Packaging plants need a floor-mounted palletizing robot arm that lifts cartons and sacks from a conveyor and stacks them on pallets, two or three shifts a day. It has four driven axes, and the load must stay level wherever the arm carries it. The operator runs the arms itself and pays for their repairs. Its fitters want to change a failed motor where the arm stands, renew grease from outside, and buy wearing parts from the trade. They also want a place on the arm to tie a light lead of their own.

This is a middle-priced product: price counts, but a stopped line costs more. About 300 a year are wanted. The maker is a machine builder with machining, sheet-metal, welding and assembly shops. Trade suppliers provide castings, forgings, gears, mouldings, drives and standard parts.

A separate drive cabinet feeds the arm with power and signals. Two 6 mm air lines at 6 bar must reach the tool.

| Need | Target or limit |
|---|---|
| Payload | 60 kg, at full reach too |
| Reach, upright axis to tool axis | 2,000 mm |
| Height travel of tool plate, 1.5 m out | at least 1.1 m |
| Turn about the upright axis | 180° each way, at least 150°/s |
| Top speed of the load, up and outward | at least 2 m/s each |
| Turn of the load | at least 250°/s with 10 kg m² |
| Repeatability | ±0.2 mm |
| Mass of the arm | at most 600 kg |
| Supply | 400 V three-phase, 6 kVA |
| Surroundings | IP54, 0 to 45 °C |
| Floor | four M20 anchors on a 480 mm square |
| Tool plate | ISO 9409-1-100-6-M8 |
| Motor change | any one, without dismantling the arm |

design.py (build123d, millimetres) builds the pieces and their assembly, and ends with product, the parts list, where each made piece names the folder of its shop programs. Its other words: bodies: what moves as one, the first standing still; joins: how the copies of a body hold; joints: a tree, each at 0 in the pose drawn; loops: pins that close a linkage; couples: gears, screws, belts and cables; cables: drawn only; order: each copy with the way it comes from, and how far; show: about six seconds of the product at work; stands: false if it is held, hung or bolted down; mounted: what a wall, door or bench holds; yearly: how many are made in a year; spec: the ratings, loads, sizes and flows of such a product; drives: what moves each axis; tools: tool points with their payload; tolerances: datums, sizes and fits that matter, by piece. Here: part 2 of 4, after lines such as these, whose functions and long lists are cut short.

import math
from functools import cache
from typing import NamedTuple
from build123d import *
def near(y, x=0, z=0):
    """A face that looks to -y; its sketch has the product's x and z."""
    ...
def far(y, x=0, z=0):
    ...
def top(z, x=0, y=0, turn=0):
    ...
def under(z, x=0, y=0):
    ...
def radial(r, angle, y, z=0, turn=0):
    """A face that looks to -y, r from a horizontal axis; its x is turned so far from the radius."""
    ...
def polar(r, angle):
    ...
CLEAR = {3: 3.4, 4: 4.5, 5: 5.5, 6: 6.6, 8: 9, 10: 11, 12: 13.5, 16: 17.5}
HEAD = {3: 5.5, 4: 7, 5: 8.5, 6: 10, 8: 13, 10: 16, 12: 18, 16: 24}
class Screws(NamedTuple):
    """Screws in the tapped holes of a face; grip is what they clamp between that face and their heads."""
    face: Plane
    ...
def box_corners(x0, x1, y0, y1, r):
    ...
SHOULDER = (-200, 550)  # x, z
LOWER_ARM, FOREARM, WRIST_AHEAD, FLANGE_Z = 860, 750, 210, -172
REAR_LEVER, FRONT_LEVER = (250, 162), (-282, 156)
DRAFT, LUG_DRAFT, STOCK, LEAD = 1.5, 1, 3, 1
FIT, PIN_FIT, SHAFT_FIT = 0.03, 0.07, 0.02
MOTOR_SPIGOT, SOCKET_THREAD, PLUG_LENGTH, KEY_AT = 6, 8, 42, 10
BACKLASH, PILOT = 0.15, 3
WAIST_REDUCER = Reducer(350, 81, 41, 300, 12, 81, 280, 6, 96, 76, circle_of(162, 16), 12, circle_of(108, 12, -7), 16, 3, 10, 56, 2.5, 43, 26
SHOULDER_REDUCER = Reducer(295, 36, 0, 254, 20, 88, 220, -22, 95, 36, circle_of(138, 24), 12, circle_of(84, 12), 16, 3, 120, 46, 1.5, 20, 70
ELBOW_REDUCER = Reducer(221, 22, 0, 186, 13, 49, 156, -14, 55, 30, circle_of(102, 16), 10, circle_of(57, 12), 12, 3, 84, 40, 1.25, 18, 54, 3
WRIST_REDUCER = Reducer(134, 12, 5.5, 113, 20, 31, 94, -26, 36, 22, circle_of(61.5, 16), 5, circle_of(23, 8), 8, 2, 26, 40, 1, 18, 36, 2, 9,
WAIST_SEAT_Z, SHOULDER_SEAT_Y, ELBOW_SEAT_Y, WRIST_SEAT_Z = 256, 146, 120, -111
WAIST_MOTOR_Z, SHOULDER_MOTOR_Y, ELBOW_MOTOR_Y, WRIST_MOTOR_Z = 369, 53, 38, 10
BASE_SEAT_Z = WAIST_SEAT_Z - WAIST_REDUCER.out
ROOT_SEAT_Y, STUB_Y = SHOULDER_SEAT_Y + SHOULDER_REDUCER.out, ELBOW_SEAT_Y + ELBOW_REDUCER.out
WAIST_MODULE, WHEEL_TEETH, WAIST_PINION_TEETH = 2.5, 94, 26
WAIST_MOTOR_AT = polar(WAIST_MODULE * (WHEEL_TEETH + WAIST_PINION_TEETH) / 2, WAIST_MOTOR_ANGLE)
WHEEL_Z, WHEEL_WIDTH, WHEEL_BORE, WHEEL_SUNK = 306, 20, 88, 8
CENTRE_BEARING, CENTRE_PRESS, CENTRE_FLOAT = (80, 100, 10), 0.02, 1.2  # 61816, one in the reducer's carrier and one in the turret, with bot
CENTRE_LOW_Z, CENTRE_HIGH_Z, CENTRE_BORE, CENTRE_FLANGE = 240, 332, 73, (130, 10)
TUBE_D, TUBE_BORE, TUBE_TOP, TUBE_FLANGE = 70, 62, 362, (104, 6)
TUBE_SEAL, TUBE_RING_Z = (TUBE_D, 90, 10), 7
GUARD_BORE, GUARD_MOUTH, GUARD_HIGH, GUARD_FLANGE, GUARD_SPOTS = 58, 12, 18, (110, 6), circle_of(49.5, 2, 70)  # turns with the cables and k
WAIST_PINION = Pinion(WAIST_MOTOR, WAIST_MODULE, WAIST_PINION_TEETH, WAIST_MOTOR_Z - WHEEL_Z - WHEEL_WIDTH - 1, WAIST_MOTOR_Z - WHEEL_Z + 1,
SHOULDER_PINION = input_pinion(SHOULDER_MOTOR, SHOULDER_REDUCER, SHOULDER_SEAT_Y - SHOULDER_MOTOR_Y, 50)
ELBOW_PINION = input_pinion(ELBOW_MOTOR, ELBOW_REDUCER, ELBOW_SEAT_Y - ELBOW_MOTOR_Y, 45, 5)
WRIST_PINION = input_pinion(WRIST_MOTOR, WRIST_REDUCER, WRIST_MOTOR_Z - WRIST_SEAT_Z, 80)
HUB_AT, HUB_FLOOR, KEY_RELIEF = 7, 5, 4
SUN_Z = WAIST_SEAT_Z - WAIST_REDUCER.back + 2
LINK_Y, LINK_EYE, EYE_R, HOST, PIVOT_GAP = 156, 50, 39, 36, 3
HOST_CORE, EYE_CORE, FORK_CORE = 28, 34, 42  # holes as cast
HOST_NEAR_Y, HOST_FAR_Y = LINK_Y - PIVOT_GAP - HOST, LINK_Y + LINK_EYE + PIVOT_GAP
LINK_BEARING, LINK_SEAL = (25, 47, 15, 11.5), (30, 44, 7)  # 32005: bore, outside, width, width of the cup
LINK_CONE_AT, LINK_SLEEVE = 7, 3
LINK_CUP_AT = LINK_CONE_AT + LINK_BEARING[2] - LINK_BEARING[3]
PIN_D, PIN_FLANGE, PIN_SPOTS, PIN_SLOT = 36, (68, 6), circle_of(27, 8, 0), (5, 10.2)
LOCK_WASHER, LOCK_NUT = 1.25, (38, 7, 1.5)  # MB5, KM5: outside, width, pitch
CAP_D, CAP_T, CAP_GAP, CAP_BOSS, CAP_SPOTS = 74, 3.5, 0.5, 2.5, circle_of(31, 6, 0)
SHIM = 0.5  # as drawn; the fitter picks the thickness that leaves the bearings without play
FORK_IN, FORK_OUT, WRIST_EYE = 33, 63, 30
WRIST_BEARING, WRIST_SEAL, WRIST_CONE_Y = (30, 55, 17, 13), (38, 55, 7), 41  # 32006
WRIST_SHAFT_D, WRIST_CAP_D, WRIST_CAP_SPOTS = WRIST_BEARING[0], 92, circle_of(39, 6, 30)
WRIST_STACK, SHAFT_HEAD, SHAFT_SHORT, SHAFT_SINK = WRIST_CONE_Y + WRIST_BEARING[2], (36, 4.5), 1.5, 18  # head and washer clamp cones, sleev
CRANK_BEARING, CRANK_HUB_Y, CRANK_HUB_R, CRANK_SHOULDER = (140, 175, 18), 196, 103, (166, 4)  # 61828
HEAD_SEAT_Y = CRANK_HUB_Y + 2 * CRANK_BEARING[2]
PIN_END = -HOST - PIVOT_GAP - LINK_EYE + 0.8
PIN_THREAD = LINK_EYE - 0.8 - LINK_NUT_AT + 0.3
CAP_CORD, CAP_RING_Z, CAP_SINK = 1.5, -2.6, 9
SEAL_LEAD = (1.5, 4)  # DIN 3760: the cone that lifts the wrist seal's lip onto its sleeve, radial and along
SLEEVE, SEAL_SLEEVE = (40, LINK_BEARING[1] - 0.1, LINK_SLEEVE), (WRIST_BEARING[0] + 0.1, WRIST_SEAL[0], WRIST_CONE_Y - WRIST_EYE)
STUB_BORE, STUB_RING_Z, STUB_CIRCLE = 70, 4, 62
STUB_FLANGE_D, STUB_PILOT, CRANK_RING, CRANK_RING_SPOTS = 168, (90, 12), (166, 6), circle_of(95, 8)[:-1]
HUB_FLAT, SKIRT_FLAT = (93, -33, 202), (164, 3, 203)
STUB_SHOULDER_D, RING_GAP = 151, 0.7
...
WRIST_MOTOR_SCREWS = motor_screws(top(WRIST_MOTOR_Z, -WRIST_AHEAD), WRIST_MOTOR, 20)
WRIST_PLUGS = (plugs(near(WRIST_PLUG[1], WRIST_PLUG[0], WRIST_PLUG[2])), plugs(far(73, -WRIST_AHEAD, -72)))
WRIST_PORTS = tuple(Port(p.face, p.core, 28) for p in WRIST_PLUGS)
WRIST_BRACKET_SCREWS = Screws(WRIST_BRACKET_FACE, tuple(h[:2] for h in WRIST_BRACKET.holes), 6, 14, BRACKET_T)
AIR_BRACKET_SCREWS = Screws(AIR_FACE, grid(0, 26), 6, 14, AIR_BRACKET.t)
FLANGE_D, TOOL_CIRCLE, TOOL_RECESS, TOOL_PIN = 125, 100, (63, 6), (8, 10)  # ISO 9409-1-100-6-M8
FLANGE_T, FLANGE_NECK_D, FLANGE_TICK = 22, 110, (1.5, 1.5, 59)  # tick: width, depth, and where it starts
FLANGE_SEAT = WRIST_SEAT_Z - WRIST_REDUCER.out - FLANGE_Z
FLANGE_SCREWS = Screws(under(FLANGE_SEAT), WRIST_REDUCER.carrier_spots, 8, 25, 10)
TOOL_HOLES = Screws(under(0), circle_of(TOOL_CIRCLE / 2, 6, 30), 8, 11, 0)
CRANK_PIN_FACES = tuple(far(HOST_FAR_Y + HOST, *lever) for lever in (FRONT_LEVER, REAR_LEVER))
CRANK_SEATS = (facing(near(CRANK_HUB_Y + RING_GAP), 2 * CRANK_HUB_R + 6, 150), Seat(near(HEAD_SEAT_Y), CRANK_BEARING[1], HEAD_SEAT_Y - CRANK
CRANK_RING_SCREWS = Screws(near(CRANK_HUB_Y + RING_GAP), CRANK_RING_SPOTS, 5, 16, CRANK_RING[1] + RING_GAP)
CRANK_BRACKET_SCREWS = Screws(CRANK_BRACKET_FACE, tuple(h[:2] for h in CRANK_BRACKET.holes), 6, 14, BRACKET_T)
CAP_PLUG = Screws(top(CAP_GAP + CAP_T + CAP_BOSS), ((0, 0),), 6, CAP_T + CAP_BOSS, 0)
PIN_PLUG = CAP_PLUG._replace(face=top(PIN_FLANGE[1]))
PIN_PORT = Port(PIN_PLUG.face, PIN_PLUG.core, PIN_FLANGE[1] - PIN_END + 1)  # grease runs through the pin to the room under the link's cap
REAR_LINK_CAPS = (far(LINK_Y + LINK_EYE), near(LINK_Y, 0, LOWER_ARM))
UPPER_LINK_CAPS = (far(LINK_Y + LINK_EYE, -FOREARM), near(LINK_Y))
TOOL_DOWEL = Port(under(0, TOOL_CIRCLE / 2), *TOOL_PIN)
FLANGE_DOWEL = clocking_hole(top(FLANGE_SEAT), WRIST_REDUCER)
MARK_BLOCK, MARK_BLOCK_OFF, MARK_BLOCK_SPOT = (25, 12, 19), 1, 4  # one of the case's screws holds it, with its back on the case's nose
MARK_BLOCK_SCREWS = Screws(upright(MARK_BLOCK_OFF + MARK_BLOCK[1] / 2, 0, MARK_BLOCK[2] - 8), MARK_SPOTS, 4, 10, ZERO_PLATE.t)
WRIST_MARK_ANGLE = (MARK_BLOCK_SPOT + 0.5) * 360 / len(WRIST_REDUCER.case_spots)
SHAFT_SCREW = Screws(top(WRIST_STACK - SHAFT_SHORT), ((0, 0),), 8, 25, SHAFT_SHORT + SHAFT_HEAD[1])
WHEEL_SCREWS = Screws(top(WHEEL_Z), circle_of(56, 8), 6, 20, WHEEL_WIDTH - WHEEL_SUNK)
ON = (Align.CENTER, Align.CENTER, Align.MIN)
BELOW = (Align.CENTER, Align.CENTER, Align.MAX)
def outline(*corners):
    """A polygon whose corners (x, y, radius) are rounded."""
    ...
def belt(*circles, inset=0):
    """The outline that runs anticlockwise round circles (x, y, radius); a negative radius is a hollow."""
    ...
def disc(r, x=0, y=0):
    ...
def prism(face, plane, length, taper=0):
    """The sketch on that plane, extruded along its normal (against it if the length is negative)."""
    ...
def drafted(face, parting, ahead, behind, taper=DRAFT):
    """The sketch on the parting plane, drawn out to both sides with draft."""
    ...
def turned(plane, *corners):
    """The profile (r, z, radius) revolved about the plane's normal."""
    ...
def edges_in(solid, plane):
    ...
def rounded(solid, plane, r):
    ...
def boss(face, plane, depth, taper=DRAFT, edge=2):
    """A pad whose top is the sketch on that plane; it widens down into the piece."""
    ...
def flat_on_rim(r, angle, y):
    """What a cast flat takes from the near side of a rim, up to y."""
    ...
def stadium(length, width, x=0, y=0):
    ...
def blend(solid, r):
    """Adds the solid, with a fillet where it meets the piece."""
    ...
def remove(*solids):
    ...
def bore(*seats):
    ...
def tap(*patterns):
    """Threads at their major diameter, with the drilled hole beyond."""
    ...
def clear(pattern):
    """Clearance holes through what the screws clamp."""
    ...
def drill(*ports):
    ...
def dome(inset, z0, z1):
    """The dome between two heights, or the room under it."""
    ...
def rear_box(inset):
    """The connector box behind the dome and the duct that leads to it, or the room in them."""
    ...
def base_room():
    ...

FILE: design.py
@cache
def base_skin():
    with BuildPart() as skin:
        plate = outline(*box_corners(-PLATE / 2, PLATE / 2, -PLATE / 2, PLATE / 2, PLATE_R))
        slab = drafted(plate, top(BOX_FOOT_Z), PAD_Z - BOX_FOOT_Z, BOX_FOOT_Z + STOCK)
        with BuildSketch(top(PLATE_Z)) as between_pads:
            Rectangle(PLATE + 20, PLATE + 20)
            with PolarLocations(0, 2, 45, 180):
                Rectangle(2 * PLATE, PAD_WIDTH, mode=Mode.SUBTRACT)
        with BuildSketch(top(FOOT_Z)) as between_feet:
            with PolarLocations(0, 2, 0, 180):
                Rectangle(2 * PLATE, PLATE - 2 * FOOT)
        add(rounded(slab, top(PAD_Z), 2))
        extrude(between_pads.sketch, 10, mode=Mode.SUBTRACT)
        extrude(between_feet.sketch, -20, mode=Mode.SUBTRACT)
        blend(boss(outline(*box_corners(-SIDE_BOX[0], SIDE_BOX[0], 100, SIDE_BOX[1], 10)), top(SIDE_BOX[2]), SIDE_BOX[2] - 25, edge=4), 3)
        blend(dome(0, DOME[0][1], DOME[2][1]), 3)
        add(prism(disc(BASE_NECK_R), top(DOME[2][1] - 5), BASE_SEAT_Z + PILOT + STOCK - DOME[2][1] + 5, DRAFT))
        add(rear_box(0))
        for y in (-CHEEK_GAP / 2 - CHEEK_T, CHEEK_GAP / 2):
            blend(boss(outline((291, 188), (358, 188), (336, CHEEK_Z, 5), (293, CHEEK_Z, 5)), near(y), CHEEK_T, 0), 3)
        add(boss(outline(*box_corners(-16, 16, -26, 11, 2)), BASE_MARK, 44, 0))
        notch = outline((-16, -16, 15), (16, -16, 15), (19, 30), (-19, 30))
        remove(prism(notch, DRAIN_PLUG.face, 60))
    return skin.part


@cache
def base_casting():
    with BuildPart() as casting:
        add(base_skin())
        remove(base_room())
    return casting.part


@cache
def make_base():
    with BuildPart() as base:
        add(base_casting())
        bore(*BASE_FEET, BASE_SPOT_FACE, *BASE_SEATS)
        with Locations(top(PAD_Z + 1)):
            with GridLocations(ANCHORS, ANCHORS, 2, 2):
                Hole(ANCHOR_D / 2)
            with Locations(*LOCATOR_SPOTS):
                Hole(LOCATOR_D / 2)
        clear(WAIST_CARRIER_SCREWS)
        tap(DRAIN_PLUG, PANEL_SCREWS, BASE_MARK_SCREWS, NAME_PLATE_HOLES, BASE_EARTH_SCREW, CHEEK_SCREWS)
        drill(*DRAIN_PORTS, BASE_DOWEL)
    return base.part


# ---------------------------------------------------------------- turret
@cache
def turret_room():
    # The gear room under the deck, and the ways for the cable tube and the pinion
    roof = CENTRE_HIGH_Z - 1
    room = turned(Plane.XY, (0, 240), (147, 240), (146, 293, 4), (186, 293, 5), (186, 308, 5), (146, roof, 10), (72, roof), (66, CENTRE_HIGH_Z - STOCK), (42, CENTRE_HIGH_Z - STOCK), (41, 370), (0, 370))
    return room.fuse(prism(disc(PINION_CORE / 2), top(296, *WAIST_MOTOR_AT), 90))


@cache
def shoulder_room():
    return turned(far(0, *SHOULDER), (0, 40), (52, 40), (52, DISH_Y + RING_WALL), (152, DISH_Y + RING_WALL, 8), (152, SHOULDER_SEAT_Y - 38, 8), (124, SHOULDER_SEAT_Y - 36, 4), (124, SHOULDER_SEAT_Y + STOCK),
                  (146, SHOULDER_SEAT_Y + STOCK), (146, RING_Y + 1), (0, RING_Y + 1))


@cache
def turret_upright():
    """The shoulder ring with its neck, the gusset behind it, and the rear link's anchor."""
    x, z = SHOULDER
    axis = far(0, x, z)
    with BuildPart() as body:
        add(turned(axis, (0, -80), (RING_R - 2, -80), (RING_R, 100, 20), (RING_STEP_R, 118, 20), (RING_STEP_R, RING_Y, 3), (0, RING_Y)))
        flare = turned(Plane.XY, (0, 312), (DECK_R - 3, 312), (DECK_R + 44, 366, 50), (DECK_R + 52, 490), (0, 490))
        add(rounded(prism(outline((-345, 305), (NECK_X, 305), (NECK_X, 500), (-320, 470)), near(150), 240), near(150), 6) & flare)
        slant = Plane((x, RING_FACE[0], z), x_dir=(1, 0, 0), z_dir=(0, -1, RING_FACE[1]))
        remove(prism(disc(500), slant, 200), turned(axis, (0, -120), (DISH_R + 3, -120), (DISH_R, DISH_Y, 14), (0, DISH_Y)))
        fillet(edges_in(body.part, slant), 3)
        back = outline((-90, 312), (192, 312), (186, 420, 120), (150, 505, 200), (25, 640, 60), (-70, 640))
        add(rounded(rounded(prism(back, near(GUSSET_Y[1]), GUSSET_Y[1] - GUSSET_Y[0]), near(GUSSET_Y[0]), 6), near(GUSSET_Y[1]), 6))
        post = outline((-60, 600), (108, 545), (90, 640, 150), (84, ANCHOR[1]), (20, ANCHOR[1] + 12), (-50, 672))
        add(rounded(rounded(prism(post, near(HOST_NEAR_Y + HOST - 4), HOST - 8), near(HOST_NEAR_Y + 4), 3), near(HOST_NEAR_Y + HOST - 4), 3))
        blend(prism(disc(EYE_R), ANCHOR_FACE.offset(STOCK), -HOST - 2 * STOCK), 3)
        remove(prism(disc(HOST_CORE / 2), ANCHOR_FACE.offset(10), -60))
        remove(prism(disc(20, ANCHOR[0] + 2, ANCHOR[1] - 66), near(HOST_NEAR_Y + HOST), HOST + 1))
        lug = outline((-62, 0), (24, 0, 3), (24, -22, 6), (-62, -78))
        for stop in (FRONT_STOP, REAR_STOP):
            add(prism(lug, Plane(stop.origin, x_dir=stop.x_dir, y_dir=stop.z_dir).offset(-PAD[1] / 2), PAD[1]))
        u, w = polar(1, 235)  # lug for the transport strap
        add(boss(outline((160, -27), (264, -11, 5), (264, 11, 5), (160, 27)), Plane((x, 50, z), x_dir=(u, 0, w), z_dir=(0, -1, 0)), 45, edge=3))
        blend(boss(outline(*box_corners(-15, 15, -18, 9, 2)), TURRET_MARK, 26, 0), 2)
        add(prism(outline(*box_corners(-13, 13, 0, ANCHOR[1] + EYE_R - TURRET_MARK.origin.Z, 2)), TURRET_MARK, TURRET_MARK.origin.Y - BLOCK_Y + ZERO_PLATE.t + MARK_GAP))  # level with the anchor, to stand on for milling
        add(boss(outline(*box_corners(-22, 13, -66, 28, 4)), TIE_FACE, 20, 0))
        lobes = [c for k in range(4) for c in ((*polar(82, 45 + 90 * k), 30), (*polar(128, 90 + 90 * k), -52))]
        blend(boss(belt(*lobes), near(SHOULDER_MOTOR_Y - STOCK, x, z), DISH_Y - SHOULDER_MOTOR_Y + STOCK + 1, 15, 0), 5)
        for spot in SHOULDER_PLUGS.spots:
            add(boss(disc(11, *spot), SHOULDER_PLUGS.face, 6, 15, 0))
        remove(shoulder_room())
        remove(rounded(prism(outline((-200, 340, 6), (-80, 348, 8), (-80, 420, 8), (-150, 372, 150), (-226, 372, 6)), near(160), 190), near(-30), 5))  # the neck's pocket follows the ring
        pocket = outline((-48, 352, 10), (104, 352, 40), (150, 331, 30), (174, 328, 10), (168, 416, 90), (136, 492, 150), (2, 596, 6), (-14, 470, 120), (-48, 425, 10))
        remove(rounded(prism(pocket, near(GUSSET_Y[1] + 1), GUSSET_Y[1] - GUSSET_Y[0] - 15), near(GUSSET_Y[0] + 16), 5))
        remove(prism(outline((-10, 540, 6), (70, 556, 6), (18, 624, 10), (-28, 624, 8)), near(HOST_NEAR_Y + 3), HOST_NEAR_Y - GUSSET_Y[0] - 14))
        remove(prism(disc(GUSSET_WINDOW[2] / 2, *GUSSET_WINDOW[:2]), near(GUSSET_Y[1]), GUSSET_Y[1] - GUSSET_Y[0] + 1))
    return body.part


@cache
def turret_casting():
    low = WAIST_SEAT_Z - STOCK
    with BuildPart() as casting:
        add(turned(Plane.XY, (0, low), (DECK_FLANGE_R - 1, low), (DECK_FLANGE_R, 284, 10), (DECK_R - 0.15, DECK_Z[0], 2), (DECK_R, DECK_PARTING), (DECK_R - 0.35, DECK_Z[1], 3), (194, DECK_Z[1], 10),
                   (158, DECK_TOP_Z, 10), (TURRET_BOSS[0], DECK_TOP_Z, 4), (TURRET_BOSS[0] - 0.5, TURRET_BOSS[1], 1.5), (0, TURRET_BOSS[1])))
        add(turret_upright())  # it meets the deck without a blend
        lobes = [c for k in range(4) for c in ((*polar(66, 45 + 90 * k), 22), (*polar(124, 90 + 90 * k), -62))]
        blend(boss(belt(*lobes), WAIST_MOTOR_FACE.offset(STOCK), WAIST_MOTOR_Z + STOCK - 312, edge=0), 3)
        add(boss(outline(*box_corners(-60, 16, -20, 20, 10)), TAB_FACE, 46))
        add(boss(outline(*box_corners(-11, 11, -28, 11, 5)), WAIST_PLUG.face, 80, 0, 0))
        blend(boss(outline(*box_corners(-20, 20, -34, 34, 8)), DECK_CLAMP, DECK_CLAMP.origin.Z - 316), 5)
        blend(boss(outline(*box_corners(-9, 30, -26, 26, 6)), POINTER_FACE.offset(STOCK), 45, edge=0), 3)
        remove(turret_room())
    return casting.part


@cache
def make_turret():
    with BuildPart() as turret:
        add(turret_casting())
        bore(*TURRET_UNDER_SEATS, *TURRET_TOP_SEATS, *TURRET_FAR_SEATS, *TURRET_NEAR_SEATS, *host_seats(ANCHOR_FACE))
        tap(WAIST_CASE_SCREWS, SHOULDER_CASE_SCREWS, WAIST_MOTOR_SCREWS, SHOULDER_MOTOR_SCREWS, pin_screws(ANCHOR_FACE), SHOULDER_PLUGS, WAIST_PLUG)
        tap(FRONT_STOP_SCREWS, REAR_STOP_SCREWS, POINTER_SCREWS, TAB_SCREWS, TIE_SCREWS, DECK_CLAMP_SCREWS, TURRET_MARK_SCREWS, GUARD_SCREWS)
        drill(*TURRET_PORTS)
    return turret.part


# ---------------------------------------------------------------- lower arm
def arm_outline(inset=0):
    r, z = ARM_FLARE
    return belt((0, 0, ARM_ROOT_R), (ARM_HALF + r, z, -r), (0, LOWER_ARM, ARM_HALF), (-ARM_HALF - r, z, -r), inset=inset)


def arm_window(z):
    return prism(disc(ARM_WINDOW_D / 2 + 1), far(ARM_PARTING + 10, 0, z), 95, DRAFT)


@cache
def lower_arm_room():
    inner = drafted(arm_outline(ARM_WALL), near(ARM_PARTING), ARM_PARTING - ARM_Y[0] - ARM_WALL, ARM_Y[1] - ARM_WALL - ARM_PARTING)
    with BuildPart() as room:
        add(rounded(rounded(inner, near(ARM_Y[0] + ARM_WALL), 6), near(ARM_Y[1] - ARM_WALL), 6))
        remove(prism(belt((0, 0, ROOT_DISH[0] + ARM_WALL + 3), (0, -150, 230)), near(ARM_Y[1]), 100), prism(disc(ARM_HALF - 5, 0, LOWER_ARM), near(ARM_Y[1]), 100))
        remove(rounded(prism(disc(HEAD_RECESS[0] + ARM_WALL + 2, 0, LOWER_ARM), near(HEAD_RECESS[1] + ARM_WALL + 1), 50), near(HEAD_RECESS[1] + ARM_WALL + 1), 10))
        remove(prism(outline(*box_corners(-14, 30, -30, 30, 6)), ARM_PAD, -22))
        for z in ARM_WINDOWS:
            remove(prism(disc(COVER_D / 2, 0, z), far(ARM_Y[1] - ARM_WALL - 8), 20))
            add(arm_window(z))
    return room.part


@cache
def lower_arm_skin():
    blank = drafted(arm_outline(), near(ARM_PARTING), ARM_PARTING - ARM_SKIRT_Y + 5, ARM_Y[1] - ARM_PARTING)
    above_beam = turned(far(0), (0, 100), (0, ARM_SKIRT_Y), (ARM_ROOT_R + 8, ARM_SKIRT_Y, 8), (ARM_ROOT_R + 16, ARM_Y[0], 44), (1100, ARM_Y[0]), (1100, 100))
    beam = blank.cut(above_beam).solid()
    flanks = [f for f in beam.faces() if f.bounding_box().max.Y > ARM_PARTING - 1 and f.bounding_box().min.Y < ARM_PARTING - 1]
    rim = [e for f in flanks for e in f.edges() if e.bounding_box().max.Y < ARM_Y[0] + 1]
    beam = rounded(beam.fillet(4, rim), near(ARM_Y[1]), 8)
    with BuildPart() as skin:
        add(beam)
        remove(flat_on_rim(*SKIRT_FLAT))
        chin = outline((168, 0), (168 + 46, -54), (260, -54), (260, 10), (168 - 8.5, 10))
        remove(Plane((0, ARM_Y[1], 40), x_dir=(1, 0, 0), z_dir=(0, 1, 0)) * Solid.revolve(Plane.XZ * chin, 180, Axis.Z))
        remove(turned(far(0, 0, LOWER_ARM), (0, 200), (HEAD_RECESS[0] + 2, 200), (HEAD_RECESS[0], HEAD_RECESS[1], 3), (0, HEAD_RECESS[1])))
        add(boss(disc(75), near(HEAD_SEAT_Y - STOCK, 0, LOWER_ARM), HEAD_RECESS[1] - HEAD_SEAT_Y + STOCK + 1, 5, 0))
        first, last = (90 + a for a in BLOCK_ANGLES)
        block = outline((*polar(BLOCK_R[0], first), 3), (*polar(BLOCK_R[1], first), 3), (*polar(BLOCK_R[1] + 3, (first + last) / 2), 60), (*polar(BLOCK_R[1], last), 3), (*polar(BLOCK_R[0], last), 3), (*polar(BLOCK_R[0] + 3, (first + last) / 2), 60))
        blend(boss(block, near(BLOCK_Y), ARM_Y[0] - BLOCK_Y + 3, 1), 5)
        add(prism(outline((ARM_Y[0] - 42, BLOCK_R[1] - 16), (ARM_Y[0] + 2, BLOCK_R[1] - 16), (ARM_Y[0] + 2, BLOCK_R[1] + 26)), Plane.YZ.offset(-66), 72))
        add(boss(outline(*box_corners(-21, 21, -19, 19, 3)), ARM_MARK, HEAD_RECESS[1] - ARM_MARK.origin.Y + 2, 1))
        lug = Plane((ELBOW_STOP.origin.X, ELBOW_LUG_Y[0], ELBOW_STOP.origin.Z), x_dir=ELBOW_STOP.x_dir, z_dir=(0, -1, 0))
        add(rounded(prism(outline((-24, 0, 2), (24, 0, 2), (34, 40, 6), (-22, 30, 6)), lug, ELBOW_LUG_Y[0] - HEAD_RECESS[1] - 2), lug, 1.5))
        blend(boss(Rot(0, 0, 90) * stadium(52, 22), ARM_PAD, 6, 12, 0), 3)
        for z in ARM_WINDOWS:
            add(boss(disc(COVER_D / 2), far(COVER_Y + STOCK, 0, z), COVER_Y + STOCK - ARM_Y[1] + 1, 5, 0))
        pocket, floor = SHOULDER_REDUCER.flange_d / 2 + 5, ROOT_SEAT_Y - PILOT - 1
        remove(turned(far(0), (0, 150), (pocket + 2, 150), (pocket, 202, 10), (134, 214, 10), (133, floor, 3), (0, floor)))
        for z, (r, y), pad in ((0, ROOT_DISH, 100), (LOWER_ARM, HEAD_DISH, 68)):
            remove(turned(far(0, 0, z), (0, y), (pad - 34, y), (pad - 31, y + STOCK), (pad, y + STOCK), (pad + 3, y), (r, y, 6), (r + 2, ARM_Y[1] + 1), (0, ARM_Y[1] + 1)))
    return skin.part


@cache
def lower_arm_casting():
    with BuildPart() as casting:
        add(lower_arm_skin())
        remove(lower_arm_room())
    return casting.part


@cache
def make_lower_arm():
    with BuildPart() as arm:
        add(lower_arm_casting())
        bore(*ARM_NEAR_SEATS, *ARM_FAR_SEATS)
        clear(SHOULDER_CARRIER_SCREWS)
        clear(ELBOW_CARRIER_SCREWS)
        clear(STUB_SCREWS)
        tap(*COVER_SCREWS, ARM_PAD_HOLES, ARM_MARK_SCREWS, BLOCK_MARK_SCREWS, ELBOW_STOP_SCREWS, ROOT_PLUG)
        drill(ROOT_PORT, ARM_DOWEL)
    return arm.part


# ---------------------------------------------------------------- forearm
def fore_outline(inset=0):
    """A humped back and an arched belly between the root and the tip."""
    return belt((0, 0, FORE_ROOT_R), (0, -2380, 2500), (-745, 1551, -1500), (-FOREARM, 0, FORE_TIP_R), (-400, -944, -900), inset=inset)


def fore_plan(near_in=0, far_in=0):
    """The forearm seen from above: it swings over from the elbow reducer to the wrist's centre line."""
    (x0, y0), (x1, y1) = FORE_NEAR
    (x2, y2), (x3, y3) = FORE_FAR
    plan = outline((-850, y0 + near_in), (x0, y0 + near_in, 600), (x1, y1 + near_in), (x1, y3 - far_in), (x3, y3 - far_in, 400), (x2, y2 - far_in, 600), (-850, y2 - far_in))
    return prism(plan, top(-150), 300)


def softened(solid, r):
    """The solid with the edges round its near and far faces rounded."""
    sides = [e for f in solid.faces() if abs(f.normal_at().Y) < 0.5 for e in f.edges()]
    ends = [e for f in solid.faces() if abs(f.normal_at().Y) > 0.5 for e in f.edges()]
    return solid.fillet(r, [e for e in solid.edges() if e in sides and e in ends])


def fore_crease():
    """The field of the near face that is set back by a step."""
    return outline((-830, -70), (-712, -70), (-696, 0, 60), (-560, 52, 500), (-440, 79, 100), (-410, 110), (-830, 110))


@cache
def fore_window():
    x, z, length, width = FORE_WINDOW
    return prism(stadium(length, width, x, -z), far(FORE_PARTING + 10), 95, DRAFT)


@cache
def forearm_room():
    with BuildPart() as room:
        add(softened((drafted(fore_outline(FORE_WALL), near(FORE_PARTING), 130, 100) & fore_plan(FORE_NEAR_WALL, FORE_WALL)).solid(), 5))
        behind_crease = Face(fore_crease().outer_wire().offset_2d(FORE_WALL))  # the core steps back with the skin, so the wall stays even
        remove(prism(behind_crease, near(0), 100).cut(fore_plan(FORE_STEP + FORE_WALL - 1)))
        remove(prism(disc(FORE_ROOT_R - 2), near(150), 200), prism(outline(*box_corners(-FOREARM - 70, FORK_DEPTH + FORK_WALL - FOREARM, -70, 70, 0)), near(100), 200))
        remove(prism(outline(*box_corners(-24, 28, -14, 40, 8)), ROOT_BRACKET_FACE, -24))
        remove(prism(outline(*box_corners(-12, 12, -31, 31, 8)), MID_BRACKET_FACE, -24))
        remove(prism(outline(*box_corners(-174, -90, -16, 64, 8)), near(150), 42))  # backs the stop's lug
        add(prism(disc(20), Plane.YZ.offset(FORK_DEPTH - FOREARM - 5), FORK_WALL + 10))
        add(fore_window())
        add(prism(outline(*box_corners(-FOREARM - 70, FORK_DEPTH - FOREARM, -FORK_IN, FORK_IN, 8)), top(-70), 140))
    return room.part


@cache
def forearm_skin():
    with BuildPart() as skin:
        add(softened((drafted(fore_outline(), near(FORE_PARTING), 130, 100) & fore_plan()).solid(), 3))
        remove(prism(fore_crease(), near(0), 100).cut(fore_plan(FORE_STEP)))
        for face in FORK_FACES:
            add(boss(disc(WRIST_CAP_D / 2 - 1), face.offset(STOCK), STOCK + 4, 3, 0))
        remove(*(prism(disc(FORK_CORE / 2, -FOREARM), near(FORE_PARTING), length, -1) for length in (120, -40)))
        blend(boss(stadium(44, 20), ROOT_BRACKET_FACE, 7, 10, 0), 3)
        blend(boss(Rot(0, 0, 90) * stadium(60, 20), MID_BRACKET_FACE, 7, 15, 0), 3)
        blend(boss(outline(*box_corners(-FORE_LUG[0] / 2, FORE_LUG[0] / 2, -FORE_LUG[1], 0, 3)), far(ELBOW_LUG_Y[1], -ELBOW_STOP_R), ELBOW_LUG_Y[1] - FORE_FAR_Y + 8, LUG_DRAFT), 5)
        pad, parting = outline(*box_corners(*POINTER_PAD, -POINTER_PAD_HALF, POINTER_PAD_HALF, 8)), radial(0, ELBOW_MARK_ANGLE, FORE_PARTING)
        add([prism(pad, parting, FORE_PARTING - POINTER_PAD_Y, LUG_DRAFT), prism(pad, parting, POINTER_PAD_RUN, 25)])
        r, y = FORE_DISH
        remove(turned(far(0), (0, -20), (r + 2, -20), (r, y, 8), (96, y), (93, ELBOW_MOTOR_Y - STOCK), (53, ELBOW_MOTOR_Y - STOCK), (52, FORE_PARTING), (53, y + FORE_FLOOR), (FORE_ROOM_R, y + FORE_FLOOR, 5),
                      (FORE_ROOM_R + 2, ELBOW_SEAT_Y + STOCK), (109, ELBOW_SEAT_Y + STOCK), (110, POINTER_PAD_Y + 1), (0, POINTER_PAD_Y + 1)))
    return skin.part


@cache
def forearm_casting():
    with BuildPart() as casting:
        add(forearm_skin())
        remove(forearm_room())
    return casting.part

@cache
def make_forearm():
    with BuildPart() as arm:
        add(forearm_casting())
        bore(*FORE_NEAR_SEATS, *FORE_FAR_SEATS)
        tap(ELBOW_CASE_SCREWS, ELBOW_POINTER_SCREWS, ELBOW_MOTOR_SCREWS, ELBOW_PLUGS, *WRIST_CAP_SCREWS, ROOT_BRACKET_SCREWS, MID_BRACKET_SCREWS)
        drill(*FORE_PORTS)
    return arm.part


# ---------------------------------------------------------------- wrist housing
@cache
def wrist_room():
    roof = WRIST_MOTOR_Z - WRIST_WALL - 6
    return turned(top(0, -WRIST_AHEAD), (0, WRIST_SEAT_Z - 10), (WRIST_ROOM_R, WRIST_SEAT_Z - 10), (WRIST_ROOM_R, roof, 8), (31, roof), (31, WRIST_MOTOR_Z + 10), (0, WRIST_MOTOR_Z + 10))


@cache
def wrist_casting():
    axis, low, high = top(0, -WRIST_AHEAD), WRIST_SEAT_Z - STOCK, WRIST_MOTOR_Z
    x, z = FRONT_LEVER
    with BuildPart() as casting:
        add(turned(axis, (0, low), (WRIST_R[0], low), (WRIST_R[0], -62, 200), (WRIST_R[1], high - 1, 3), (54, high - 1), (52, high + STOCK), (0, high + STOCK)))
        side = belt((0, 0, 47), (-135, 105, -98), (-190, -2, 8), (-190, -70, 8), (-120, -168, -100))
        plan = outline((-200, -60), (-165, -54), (-85, -WRIST_EYE + 1, 120), (60, -WRIST_EYE + 1), (60, WRIST_EYE - 1), (-85, WRIST_EYE - 1, 120), (-165, 54), (-200, 60))
        add(softened((drafted(side, near(0), 70, 70) & prism(plan, top(-100), 200)).solid(), 3))
        for face in (near(-WRIST_EYE - STOCK), far(WRIST_EYE + STOCK)):
            add(boss(disc(30), face, STOCK + 3, 5, 0))
        frame = outline((-258, -50, 8), (-92, -50, 10), (-80, 12, 10), (-212, 106, 150), (x + 32, z + 10, 6), (x - 34, z - 6, 6), (-277, 18, 100))
        sweep = outline((-8, -60), (HOST_NEAR_Y + 3, 116, 60), (HOST_NEAR_Y + 3, 190), (HOST_NEAR_Y + HOST - 3, 190), (HOST_NEAR_Y + HOST - 3, 106, 80), (32, -60))
        window = outline((-250, 16, 5), (-236, 88, 12), (-132, 16, 5))
        add(softened((prism(frame, near(160), 180) & prism(sweep, Plane.YZ.offset(-340), 300)).solid(), 3).cut(prism(window, near(160), 180)))
        add(prism(disc(EYE_R), HORN_FACE.offset(STOCK), -HOST - 2 * STOCK))
        remove(prism(disc(HOST_CORE / 2), HORN_FACE.offset(10), -60), *(prism(disc(WRIST_SHAFT_D / 2 - 4), near(0), way * 40, -2) for way in (1, -1)))
        pocket = outline((-143, -3, 10), (-143, -50, 10), (-54, -40, 10), (-54, 2, 10))
        remove(rounded(prism(pocket, near(-16), 50, -3), near(-16), 4))
        blend(boss(stadium(46, 18, -2), WRIST_BRACKET_FACE, 22, 3, 0), 3)
        add(prism(outline(*box_corners(-WRIST_AHEAD - 44, -WRIST_AHEAD - 22, -62, -16, 5)), near(-30), 70, DRAFT).cut(prism(disc(80), AIR_FACE, 60)))
        remove(prism(stadium(46, 24, WRIST_PLUG[0] - 11, WRIST_PLUG[2]), near(WRIST_PLUG[1]), 30, -3))
        blend(boss(disc(11), WRIST_PLUGS[1].face, 12, 10, 0), 3)
        remove(wrist_room())
    return casting.part


@cache
def make_wrist_housing():
    with BuildPart() as housing:
        add(wrist_casting())
        bore(*WRIST_TOP_SEATS, *WRIST_UNDER_SEATS, *WRIST_EYE_SEATS, *host_seats(HORN_FACE))
        tap(WRIST_CASE_SCREWS, WRIST_MOTOR_SCREWS, pin_screws(HORN_FACE), *WRIST_PLUGS, WRIST_BRACKET_SCREWS, AIR_BRACKET_SCREWS)
        drill(*WRIST_PORTS)
    return housing.part


# ---------------------------------------------------------------- bell crank and links
def add_eye(x, z, y0, y1, parting, hole, r=0):
    eye = drafted(disc(EYE_R + 0.4, x, z), near(parting), parting - y0 + STOCK, y1 + STOCK - parting)
    blend(eye, r) if r else add(eye)
    remove(*(prism(disc(hole / 2, x, z), near(parting), way * 50, -2) for way in (1, -1)))


def web(face, y0, y1, parting, edge):
    plate = drafted(face, near(parting), parting - y0, y1 - parting, 2)
    return rounded(rounded(plate, near(y0), edge), near(y1), edge)


def pockets(face, y0, y1, depth):
    """The same recess in both sides of a web."""
    for plane, way in ((near(y0 - 1), -1), (near(y1 + 1), 1)):
        remove(rounded(prism(face, plane, way * (depth + 1), 6), plane.offset(way * (depth + 1)), 2.5))


@cache
def crank_casting():
    y0, y1 = CRANK_Y
    with BuildPart() as casting:
        add(web(belt((0, 0, CRANK_HUB_R - 4), (150, 72, -50), (*REAR_LEVER, EYE_R - 2), (-14, -473, 720), (*FRONT_LEVER, EYE_R - 2), (-240, -30, -130)), y0, y1, CRANK_PARTING, 2.5))
        add(drafted(disc(CRANK_HUB_R + 0.5), near(CRANK_PARTING), CRANK_PARTING - CRANK_HUB_Y - RING_GAP + STOCK + 0.5, y1 + 0.5 - CRANK_PARTING))
        remove(flat_on_rim(*HUB_FLAT))
        for lever in (FRONT_LEVER, REAR_LEVER):
            add_eye(*lever, HOST_FAR_Y, HOST_FAR_Y + HOST, CRANK_PARTING, HOST_CORE)
        for window in (outline((-190, 172, 14), (-170, 200, 14), (-65, 213, 12), (-65, 122, 8), (-138, 150, 30)), outline((-38, 116, 8), (48, 116, 30), (98, 138, 10), (98, 202, 12), (-38, 215, 12)), disc(78)):
            remove(*(prism(window, near(CRANK_PARTING), way * 40, -2) for way in (1, -1)))
        pockets(outline((120, 138, 8), (202, 148, 8), (202, 190, 8), (120, 208, 8)), y0, y1, 7)
        blend(boss(outline(*box_corners(-CRANK_LUG[0] / 2, CRANK_LUG[0] / 2, -CRANK_LUG[1], 0, 3)), Plane(CRANK_LUG_FACE), y0 + 2 - ELBOW_LUG_Y[0], LUG_DRAFT, 1.5), 3)
        with BuildSketch() as flute:
            SlotArc(Pos(-14, -473) * Edge.make_circle(705, start_angle=76, end_angle=106), 13)
        pockets(flute.face(), y0, y1, 4)
    return casting.part


@cache
def make_bell_crank():
    with BuildPart() as crank:
        add(crank_casting())
        bore(*CRANK_SEATS)
        for face in CRANK_PIN_FACES:
            bore(*host_seats(face))
            tap(pin_screws(face))
        tap(CRANK_RING_SCREWS, CRANK_BRACKET_SCREWS, CRANK_STOP_SCREWS)
    return crank.part


def link_casting(shank, recesses, caps):
    parting = LINK_Y + LINK_EYE / 2
    y0, y1 = parting - SHANK / 2, parting + SHANK / 2
    with BuildPart() as casting:
        add(web(shank, y0, y1, parting, 4))
        for cap in caps:
            add_eye(cap.origin.X, cap.origin.Z, LINK_Y, LINK_Y + LINK_EYE, parting, EYE_CORE, 5)
        for recess in recesses:
            pockets(recess, y0, y1, LINK_POCKET)
    return casting.part


def machined_link(casting, caps):
    with BuildPart() as link:
        add(casting)
        for cap in caps:
            bore(*eye_seats(cap))
            tap(cap_screws(cap))
    return link.part


@cache
def upper_link_casting():
    h, r, blend = UPPER_LINK_HALF, EYE_R - 3, 40
    shank = belt((0, 0, r), (-44, h + blend, -blend), (44 - FOREARM, h + blend, -blend), (-FOREARM, 0, r), (44 - FOREARM, -h - blend, -blend), (-44, -h - blend, -blend))
    ribs = (52 - LINK_RIB / 2, *UPPER_LINK_RIBS, FOREARM - 52 + LINK_RIB / 2)
    return link_casting(shank, [stadium(b - a - LINK_RIB, 26, -(a + b) / 2) for a, b in zip(ribs, ribs[1:])], UPPER_LINK_CAPS)


@cache
def make_upper_link():
    return machined_link(upper_link_casting(), UPPER_LINK_CAPS)


@cache
def rear_link_casting():
    """Bowed backward, to clear the lower arm's root at full reach and the crank's hub when it leans back."""
    r, (low, high), half = EYE_R - 3, REAR_LINK_RIBS, LINK_RIB / 2
    shank = belt((0, 0, r), (-272, 215, 350), (0, LOWER_ARM, r), (-994, 497, -998), (-274, 215, -297))
    with BuildSketch() as bow:
        SlotArc(Edge.make_three_point_arc((14, 62), (45, 160), (49, low - half - 16)), 32)
    recesses = (bow.face(), belt((47, low + half + 16, 16), (29, high - half - 16, 16)), belt((25, high + half + 16, 16), (8, 785, 19)))
    return link_casting(shank, recesses, REAR_LINK_CAPS)


@cache
def make_rear_link():
    return machined_link(rear_link_casting(), REAR_LINK_CAPS)


# ---------------------------------------------------------------- gears
def gear_outline(module, teeth):
    """Involute teeth of 20 degrees, one of them on the x axis."""
    pitch = module * teeth / 2
    base, tip, root = pitch * math.cos(math.radians(20)), pitch + module, pitch - 1.25 * module
    involute = lambda r: math.sqrt(max(r / base, 1) ** 2 - 1) - math.acos(min(base / r, 1))
    half = lambda r: math.degrees((math.pi * module - BACKLASH) / (4 * pitch) + involute(pitch) - involute(r))
    low, edges = max(base, root), []
    for k in range(teeth):
        at = lambda r, side: Vector(*polar(r, k * 360 / teeth + side * half(r)))
        following = Vector(*polar(root, (k + 1) * 360 / teeth - half(root)))
        flank = lambda side: Edge.make_three_point_arc(at(low, side), at((low + tip) / 2, side), at(tip, side))
        edges += [flank(-1), Edge.make_line(at(tip, -1), at(tip, 1)), flank(1), Edge.make_line(at(root, 1), following)]
        edges += [Edge.make_line(at(root, side), at(low, side)) for side in (-1, 1) if low > root]
    face = Face(Wire(edges))
    return face if face.normal_at().Z > 0 else -face


def round_piece(profile):
    with BuildPart() as piece:
        with BuildSketch(Plane.XZ):
            add(outline(*profile))
        revolve(axis=Axis.Z)
    return piece.part


def pinion_profile(p):
    m, root, tip = p.motor, p.module * (p.teeth / 2 - 1.25) - 0.2, p.module * (p.teeth / 2 + 1)
    hub, seat, hole, relief = p.hub / 2, m.shaft / 2, CLEAR[m.shaft_screw] / 2, p.keyway + 1
    neck = ((hub, p.start), (tip, p.start)) if root > hub else ((hub, m.stub + 1 - p.run_out), (tip if p.run_out else hub + 1 - HUB_FLOOR, m.stub + HUB_FLOOR), (root, m.stub + HUB_FLOOR), (root, p.start), (tip, p.start))
    free = ((seat + 0.5, m.stub), (seat + 0.5, m.stub - p.run_out)) if p.run_out else ()
    return ((seat + 0.5, HUB_AT), (hub - 1, HUB_AT), (hub, HUB_AT + 1), *neck, (tip, p.end), (hole, p.end), (hole, m.stub), *free,
            (relief, m.stub - p.run_out), (relief, p.seat_end), (seat, p.seat_end), (seat, HUB_AT + 0.5))


def cut_teeth(module, teeth, start, end):
    blank = Face(Wire.make_circle(module * (teeth / 2 + 2)), [gear_outline(module, teeth).outer_wire()])
    remove(prism(blank, top(start), end - start))


def pinion(p):
    with BuildPart() as gear:
        add(round_piece(pinion_profile(p)))
        cut_teeth(p.module, p.teeth, p.start, p.end)
        with BuildSketch(top(HUB_AT)):
            Rectangle(p.keyway, p.motor.key[0], align=(Align.MIN, Align.CENTER))
        extrude(amount=p.seat_end - HUB_AT, mode=Mode.SUBTRACT)
    return gear.part


def make_waist_pinion():
    return pinion(WAIST_PINION)


def make_shoulder_pinion():
    return pinion(SHOULDER_PINION)


def make_elbow_pinion():
    return pinion(ELBOW_PINION)


def make_wrist_pinion():
    return pinion(WRIST_PINION)


def centre_gear_profile():
    r = WAIST_REDUCER
    journal, neck, tip, flange, inside = (CENTRE_BEARING[0] + CENTRE_PRESS) / 2, r.module * (r.sun / 2 - 1.25) - 0.3, r.module * (r.sun / 2 + 1), CENTRE_FLANGE[0] / 2, CENTRE_BORE / 2
    low, high, teeth_top, flange_z = CENTRE_LOW_Z + CENTRE_BEARING[2], CENTRE_HIGH_Z + CENTRE_BEARING[2], SUN_Z + r.gear_width + 1, WHEEL_Z - CENTRE_FLANGE[1]
    spigot = (WHEEL_BORE - FIT) / 2
    return ((inside, CENTRE_LOW_Z), (journal - 1, CENTRE_LOW_Z), (journal, CENTRE_LOW_Z + 1), (journal, low), (journal + 3, low), (journal + 3, SUN_Z), (tip, SUN_Z), (tip, teeth_top), (neck, teeth_top), (neck, flange_z),
            (flange, flange_z), (flange, WHEEL_Z), (spigot, WHEEL_Z), (spigot, CENTRE_HIGH_Z - 1), (spigot - 1, CENTRE_HIGH_Z), (journal, CENTRE_HIGH_Z), (journal, high - 1), (journal - 1, high), (inside, high))


def make_centre_gear():
    with BuildPart() as gear:
        add(round_piece(centre_gear_profile()))
        cut_teeth(WAIST_REDUCER.module, WAIST_REDUCER.sun, SUN_Z, SUN_Z + WAIST_REDUCER.gear_width + 1)
        with Locations(WHEEL_SCREWS.face), Locations(*WHEEL_SCREWS.spots):
            Cylinder(WHEEL_SCREWS.d / 2, CENTRE_FLANGE[1], align=BELOW, mode=Mode.SUBTRACT)
    return gear.part


def wheel_profile():
    inside, tip = WHEEL_BORE / 2, WAIST_MODULE * (WHEEL_TEETH / 2 + 1)
    return (inside + 1, 0), (tip, 0), (tip, WHEEL_WIDTH), (inside + 1, WHEEL_WIDTH), (inside, WHEEL_WIDTH - 1), (inside, 1)


def make_centre_wheel():
    with BuildPart() as wheel:
        add(round_piece(wheel_profile()))
        cut_teeth(WAIST_MODULE, WHEEL_TEETH, 0, WHEEL_WIDTH)
        with Locations(top(WHEEL_WIDTH)), Locations(*WHEEL_SCREWS.spots):
            CounterBoreHole(CLEAR[6] / 2, 5.5, WHEEL_SUNK)
    return wheel.part


# ---------------------------------------------------------------- turned pieces
def seal_groove(r, z, cord):
    """A groove for an O-ring in an outside diameter, going up."""
    return (r, z - 0.68 * cord), (r - 0.75 * cord, z - 0.68 * cord), (r - 0.75 * cord, z + 0.68 * cord), (r, z + 0.68 * cord)


def tube_profile():
    inside, outside, pilot, flange, high = TUBE_BORE / 2, TUBE_D / 2, (WAIST_REDUCER.bore - FIT) / 2, TUBE_FLANGE[0] / 2, TUBE_TOP - BASE_SEAT_Z
    return ((inside, -TUBE_FLANGE[1], 6), (flange, -TUBE_FLANGE[1]), (flange, 0), (pilot, 0), *seal_groove(pilot, TUBE_RING_Z, 2), (pilot, 13), (outside, 18), (outside, high - 3), (outside - 1, high),
            (inside + 1.5, high), (inside, high - 1.5))


def make_cable_tube():
    with BuildPart() as tube:
        add(round_piece(tube_profile()))
        with Locations(*TUBE_SCREWS.spots):
            Cylinder(CLEAR[5] / 2, TUBE_FLANGE[1], align=BELOW, mode=Mode.SUBTRACT)
    return tube.part


def guard_profile():
    inside, (flange, thick), recess, roof = GUARD_BORE / 2, GUARD_FLANGE, TUBE_D / 2 + 2, TUBE_TOP - TURRET_BOSS[1] + 2
    neck = inside + GUARD_MOUTH + 4.5
    return (recess, 0), (flange / 2, 0), (flange / 2, thick), (neck, thick), (neck, GUARD_HIGH, 4), (inside, GUARD_HIGH, GUARD_MOUTH), (inside, roof), (recess, roof)


def make_cable_guard():
    with BuildPart() as guard:
        add(round_piece(guard_profile()))
        with Locations(top(GUARD_FLANGE[1])), Locations(*GUARD_SPOTS):
            Hole(CLEAR[GUARD_SCREWS.d] / 2, GUARD_FLANGE[1])
    return guard.part


def pin_profile():
    flange, body, land, seat = PIN_FLANGE[0] / 2, (PIN_D - PIN_FIT) / 2, LINK_SEAL[0] / 2, LINK_BEARING[0] / 2
    step, shoulder = -HOST - 2, -HOST - PIVOT_GAP - LINK_CONE_AT
    return ((0, PIN_END), (seat - 1, PIN_END), (seat, PIN_END + 1), (seat, shoulder), (land - 0.5, shoulder), (land, shoulder + 1), (land, step), (body - 1, step), (body, step + 1), (body, 0),
            (flange, 0), (flange, PIN_FLANGE[1] - 0.5), (flange - 0.5, PIN_FLANGE[1]), (0, PIN_FLANGE[1]))


def make_link_pin():
    with BuildPart() as pin:
        add(round_piece(pin_profile()))
        with Locations(*PIN_SPOTS):
            Cylinder(CLEAR[6] / 2, PIN_FLANGE[1], align=ON, mode=Mode.SUBTRACT)
        width, floor = PIN_SLOT  # for the tab washer
        extrude(top(PIN_END) * stadium(12, width, floor + 6), PIN_THREAD, mode=Mode.SUBTRACT)
        tap(PIN_PLUG)
        drill(PIN_PORT)
    return pin.part


def cap_profile(d, seat, hollow, boss=0):
    """A cap whose spigot presses on a bearing's cup; hollow runs from its floor to that cup."""
    r, pilot, high, end = d / 2, (seat - FIT) / 2, CAP_GAP + CAP_T, hollow[-1][1]
    crown = ((7, high), (7, high + boss), (0, high + boss)) if boss else ((0, high),)
    return ((0, CAP_GAP), *hollow, (pilot - 0.4, end), (pilot, end + 0.4), *seal_groove(pilot, CAP_RING_Z, CAP_CORD), (pilot, CAP_GAP), (r, CAP_GAP), (r, high - 0.5), (r - 0.5, high), *crown)


def link_cap_profile():
    nut, mouth, cup = LOCK_NUT[0] / 2 + 1, LINK_SEAL[1] / 2, LINK_CUP_AT + 2 * LINK_BEARING[3] + LINK_SLEEVE - LINK_EYE
    return cap_profile(CAP_D, LINK_BEARING[1], ((nut, CAP_GAP), (nut, -5.5), (mouth, -5.5), (mouth, cup)))


def wrist_cap_profile():
    mouth = WRIST_BEARING[1] / 2 - 3
    return cap_profile(WRIST_CAP_D, WRIST_BEARING[1], ((mouth, CAP_GAP), (mouth, WRIST_CONE_Y + WRIST_BEARING[2] - FORK_OUT)), CAP_BOSS)


def make_link_cap():
    with BuildPart() as cap:
        add(round_piece(link_cap_profile()))
        with Locations(top(CAP_GAP + CAP_T)), Locations(*CAP_SPOTS):
            CounterSinkHole(CLEAR[4] / 2, CAP_SINK / 2, CAP_T, 90)
    return cap.part


def make_wrist_cap():
    with BuildPart() as cap:
        add(round_piece(wrist_cap_profile()))
        with Locations(CAP_PLUG.face):
            Hole(CAP_PLUG.d / 2, CAP_PLUG.length)
        with Locations(top(CAP_GAP + CAP_T)), Locations(*WRIST_CAP_SPOTS):
            Hole(CLEAR[4] / 2, CAP_T)
    return cap.part


def ring_profile(inside, outside, width, edge=0.3, lead=None):
    a, b, (across, along) = inside / 2, outside / 2, lead or (edge, edge)
    return (a, 0), (b, 0), (b, width - along), (b - across, width), (a + edge, width), (a, width - edge)


def make_bearing_sleeve():
    return round_piece(ring_profile(*SLEEVE))


def make_seal_sleeve():
    return round_piece(ring_profile(*SEAL_SLEEVE, lead=SEAL_LEAD))


def wrist_shaft_profile():
    seat, head, low, end = (WRIST_SHAFT_D - SHAFT_FIT) / 2, SHAFT_HEAD[0] / 2, -WRIST_STACK - SHAFT_HEAD[1], WRIST_STACK - SHAFT_SHORT
    return (0, low), (head - 0.5, low), (head, low + 0.5), (head, -WRIST_STACK), (seat, -WRIST_STACK), (seat, end - 2), (seat - 1, end), (0, end)


def make_wrist_shaft():
    with BuildPart() as shaft:
        add(round_piece(wrist_shaft_profile()))
        tap(SHAFT_SCREW)
    return shaft.part


def washer_profile():
    hole, r, high = CLEAR[SHAFT_SCREW.d] / 2, SHAFT_HEAD[0] / 2, SHAFT_HEAD[1]
    return (hole + 0.5, 0), (r, 0), (r, high - 0.5), (r - 0.5, high), (SHAFT_SINK / 2, high), (hole + 0.5, high + hole + 0.5 - SHAFT_SINK / 2)


def make_shaft_washer():
    return round_piece(washer_profile())


def stub_profile():
    recess, flange, seat, pilot = ELBOW_REDUCER.carrier_d / 2, STUB_FLANGE_D / 2, CRANK_BEARING[0] / 2, (STUB_PILOT[0] - FIT) / 2
    shoulder, face = CRANK_HUB_Y - SHIM - STUB_Y, HEAD_SEAT_Y - STUB_Y
    end = face + STUB_PILOT[1]
    return ((STUB_BORE / 2, 0), (recess, 0), (recess, 0.5 - PILOT), (recess + 0.5, -PILOT), (flange, -PILOT), (flange, 6), (STUB_SHOULDER_D / 2, 6), (STUB_SHOULDER_D / 2, shoulder), (seat, shoulder), (seat, face - 1), (seat - 1, face), (pilot, face),
            *seal_groove(pilot, face + STUB_RING_Z, CAP_CORD), (pilot, end - 0.5), (pilot - 0.5, end), (STUB_BORE / 2, end))


def make_crank_stub():
    with BuildPart() as stub:
        add(round_piece(stub_profile()))
        with Locations(*ELBOW_REDUCER.carrier_spots):
            Hole(CLEAR[12] / 2)
        tap(STUB_HOLES)
        drill(*STUB_DOWELS)
    return stub.part


def flange_profile():
    r, neck, pilot, recess, high = FLANGE_D / 2, FLANGE_NECK_D / 2, WRIST_REDUCER.carrier_d / 2, TOOL_RECESS[0] / 2, FLANGE_SEAT + PILOT
    return ((0, TOOL_RECESS[1]), (recess, TOOL_RECESS[1]), (recess, 0.5), (recess + 0.5, 0), (r - 2, 0), (r, 2), (r, FLANGE_T - 1), (r - 1, FLANGE_T), (neck, FLANGE_T), (neck, high),
            (pilot + 0.5, high), (pilot, high - 0.5), (pilot, FLANGE_SEAT), (0, FLANGE_SEAT))


def make_tool_flange():
    with BuildPart() as flange:
        add(round_piece(flange_profile()))
        with Locations(under(0)), Locations(*FLANGE_SCREWS.spots):
            CounterBoreHole(CLEAR[8] / 2, 7, FLANGE_SEAT - FLANGE_SCREWS.grip)
        tap(TOOL_HOLES)
        drill(TOOL_DOWEL, FLANGE_DOWEL)
        width, deep, start = FLANGE_TICK
        extrude(top(FLANGE_T, turn=-WRIST_MARK_ANGLE) * belt((start, 0, width / 2), (FLANGE_D, 0, width / 2)), -deep, mode=Mode.SUBTRACT)
    return flange.part


def make_mark_block():
    width, deep, high = MARK_BLOCK
    with BuildPart() as block:
        with Locations((MARK_BLOCK_OFF, 0, 0)):
            Box(deep, width, high, align=ON)
        Hole(CLEAR[5] / 2)
        tap(MARK_BLOCK_SCREWS)
    return block.part


# ---------------------------------------------------------------- sheet pieces
def bend_zone(sheet, x, angle):
    half = math.radians(abs(angle)) * sheet.t * (1 + BEND_K) / 2
    return x - half, x + half, Axis((x - half, 0, 2 * sheet.t if angle > 0 else -sheet.t), (0, -math.copysign(1, angle), 0))


def fold(sheet, x):
    """Where the flat at x comes to lie; the inner radius of all bends is one thickness."""
    place = Location()
    for at, angle in sheet.bends:
        start, end, axis = bend_zone(sheet, at, angle)
        if x > start + 1e-6:
            place = place * Pos(axis.position) * Rot(0, -angle, 0) * Pos(-axis.position) * Pos(start - end, 0, 0)
    return place


def sheet_piece(sheet):
    with BuildSketch() as flat:
        add(outline(*sheet.corners))
        for x, y, d in sheet.holes + sheet.tapped:
            with Locations((x, y)):
                Circle(d / 2, mode=Mode.SUBTRACT)
        for window in sheet.windows:
            add(outline(*window), mode=Mode.SUBTRACT)
    between = lambda a, b: (flat.face() & outline(*box_corners(a, b, -500, 500, 0))).face()
    with BuildPart() as piece:
        done = -500
        for at, angle in sheet.bends:
            start, end, axis = bend_zone(sheet, at, angle)
            add(fold(sheet, start) * prism(between(done, start), top(0), sheet.t))
            across = between(start, end).bounding_box()
            section = Plane.YZ.offset(start) * outline(*box_corners(across.min.Y, across.max.Y, 0, sheet.t, 0))
            add(fold(sheet, start) * Solid.revolve(section, abs(angle), axis))
            done = end
        add(fold(sheet, done) * prism(between(done, 500), top(0), sheet.t))
        if sheet.tick:
            (x0, y0), (x1, y1) = sheet.tick
            remove(fold(sheet, x0) * prism(belt((x0, y0, TICK / 2), (x1, y1, TICK / 2)), top(sheet.t), -TICK))
    return piece.part


def make_root_bracket():
    return sheet_piece(ROOT_BRACKET)


def make_mid_bracket():
    return sheet_piece(MID_BRACKET)


def make_wrist_bracket():
    return sheet_piece(WRIST_BRACKET)


def make_crank_bracket():
    return sheet_piece(CRANK_BRACKET)


def make_air_bracket():
    return sheet_piece(AIR_BRACKET)


def make_tie_bracket():
    return sheet_piece(TIE_BRACKET)


def make_arm_cover():
    return sheet_piece(ARM_COVER)


def make_deck_tab():
    return sheet_piece(DECK_TAB)


def make_pointer():
    return sheet_piece(POINTER)


def make_elbow_pointer():
    return sheet_piece(ELBOW_POINTER)


def make_zero_plate():
    return sheet_piece(ZERO_PLATE)


def make_pad_plate():
    return sheet_piece(PAD_PLATE)


def make_stop_pad():
    return sheet_piece(STOP_PAD)


def make_panel_gasket():
    return sheet_piece(PANEL_GASKET)


def make_duct_seal():
    return sheet_piece(DUCT_SEAL)


def make_connector_plate():
    return sheet_piece(CONNECTOR_PLATE)


def make_bearing_ring():
    return sheet_piece(BEARING_RING)

def make_wrist_shim():
    return sheet_piece(WRIST_SHIM)


def make_crank_shim():
    return sheet_piece(CRANK_SHIM)


def make_battery_board():
    with BuildPart() as board:
        with BuildSketch():
            Rectangle(*BOARD)
            with Locations(*BOARD_SPOTS):
                Circle(1.6, mode=Mode.SUBTRACT)
        extrude(amount=BOARD_T)
    return board.part


# ---------------------------------------------------------------- bought: motors and reducers
def face_groove(d, cord, face):
    """A groove for an O-ring of bore d, which it squeezes by a quarter and holds against its outer wall."""
    r = (d + cord) / 2
    remove(turned(face, *box_corners(r - 0.88 * cord, r + 0.48 * cord, -0.75 * cord, 1, 0)))


def motor_ring(m):
    return (m.spigot + 6, 2) if m.cap else (m.spigot + 3, 1.5)


def socket_faces(m):
    """The shoulders of the power and the encoder socket, against which the plugs screw."""
    power, encoder, elbow = m.sockets
    if elbow:
        return Plane((elbow, power, 78 - m.length), z_dir=(1, 0, 0)), Plane((elbow, encoder, 20 - m.length), z_dir=(1, 0, 0))
    return Plane((0, power, -28), z_dir=(0, 1, 0)), Plane((0, encoder, 10 - m.length), z_dir=(0, 1, 0))


def socket_size(m):
    """Outside diameter and thread."""
    return (26, 23) if m.cap else (16, 12)


def servo_stator(m):
    half, spot, rear = m.frame / 2 - 1, m.circle / 2 ** 1.5, m.cap - m.length
    d, thread = socket_size(m)
    with BuildPart() as stator:
        with BuildSketch():
            RectangleRounded(m.frame, m.frame, m.frame / 16)
            with PolarLocations(m.circle / 2, 4, 45):
                Circle(CLEAR[m.screw] / 2, mode=Mode.SUBTRACT)
        extrude(amount=-m.flange)
        Cylinder((m.spigot - FIT) / 2, MOTOR_SPIGOT, align=ON)
        for start, end, notch in ((-m.flange, rear + 0.3 * m.frame, HEAD[m.screw] / 2 + 2), (rear + 0.3 * m.frame, rear, HEAD[m.screw] / 2 + (6 if m.cap else 2))):
            quarter = ((half, spot - notch - 3, 2), (spot - notch, spot - notch, notch), (spot - notch - 3, half, 2))
            corners = [(*tuple(Vector(x, y).rotate(Axis.Z, 90 * k))[:2], r) for k in range(4) for x, y, r in quarter]
            add(prism(outline(*corners), top(start), end - start))
        if m.cap:
            add(rounded(prism(outline(*box_corners(-41, 41, -41, 41, 17)), top(rear), -m.cap), top(-m.length), 2))
        else:
            add(prism(outline(*box_corners(-16, 16, 38, 68, 3)), far(half - 1), 14))
        for face in socket_faces(m):
            if m.cap:
                post = far(30, 0, face.origin.Z)
                add(rounded(prism(disc(d / 2 + 1), post, face.origin.Y - 17), far(face.origin.Y + 13), 4))
            add(prism(disc(d / 2), face, -(m.sockets[2] or face.origin.Y - half + 1)))
            add(prism(disc(thread / 2), face, SOCKET_THREAD))
        face_groove(*motor_ring(m), top(0))
        remove(turned(Plane.XY, *rotor_profile(m, 0.05)))
    return stator.part


def rotor_profile(m, play=0):
    """Shaft, magnets, brake disc and encoder disc; with play, the room for them."""
    shaft, core, gap = m.shaft / 2 + play, m.core[0] / 2, 20 * play
    magnets, tail = -m.flange - 12, 8 - m.length
    brake = magnets - m.core[1] - 12
    return ((0, tail - gap), (core * 0.6 + gap, tail - gap), (core * 0.6 + gap, tail + 3 + gap), (shaft, tail + 3 + gap), (shaft, brake - 5 - play), (core + gap, brake - 5 - play), (core + gap, brake + play), (shaft, brake + play),
            (shaft, magnets - m.core[1] - gap), (core + gap, magnets - m.core[1] - gap), (core + gap, magnets + gap), (shaft, magnets + gap), (shaft, m.stub), (0, m.stub))


def key_seat(m):
    return Plane((m.shaft / 2 - 0.57 * m.key[1], 0, KEY_AT + m.key[2] / 2), x_dir=(0, 0, 1), z_dir=(1, 0, 0))


def shaft_screw(p):
    return Screws(top(p.motor.stub), ((0, 0),), p.motor.shaft_screw, p.screw, p.end - p.motor.stub)


def servo_rotor(p):
    m = p.motor
    with BuildPart() as rotor:
        add(round_piece(rotor_profile(m)))
        remove(prism(stadium(m.key[2], m.key[0]), key_seat(m), m.key[1]))
        tap(shaft_screw(p))
    return rotor.part


def make_key(m):
    with BuildPart() as key:
        extrude(stadium(m.key[2], m.key[0] - FIT), m.key[1])
    return key.part


def plug_length(m):
    return PLUG_LENGTH if m.cap else PLUG_LENGTH - 8


def make_motor_plug(m):
    d, thread = socket_size(m)
    r, length = d / 2, plug_length(m)
    return round_piece(((thread / 2, 0), (r + 1, 0), (r + 1, 14), (r, 15), (r, length, 3), (0, length), (0, SOCKET_THREAD + 1), (thread / 2, SOCKET_THREAD + 1)))


def ring_gear(r):
    return max(r.back, 0) + 0.25 * r.flange, 0.7 * r.flange, r.crank_circle + r.carrier_d / 18 + 3
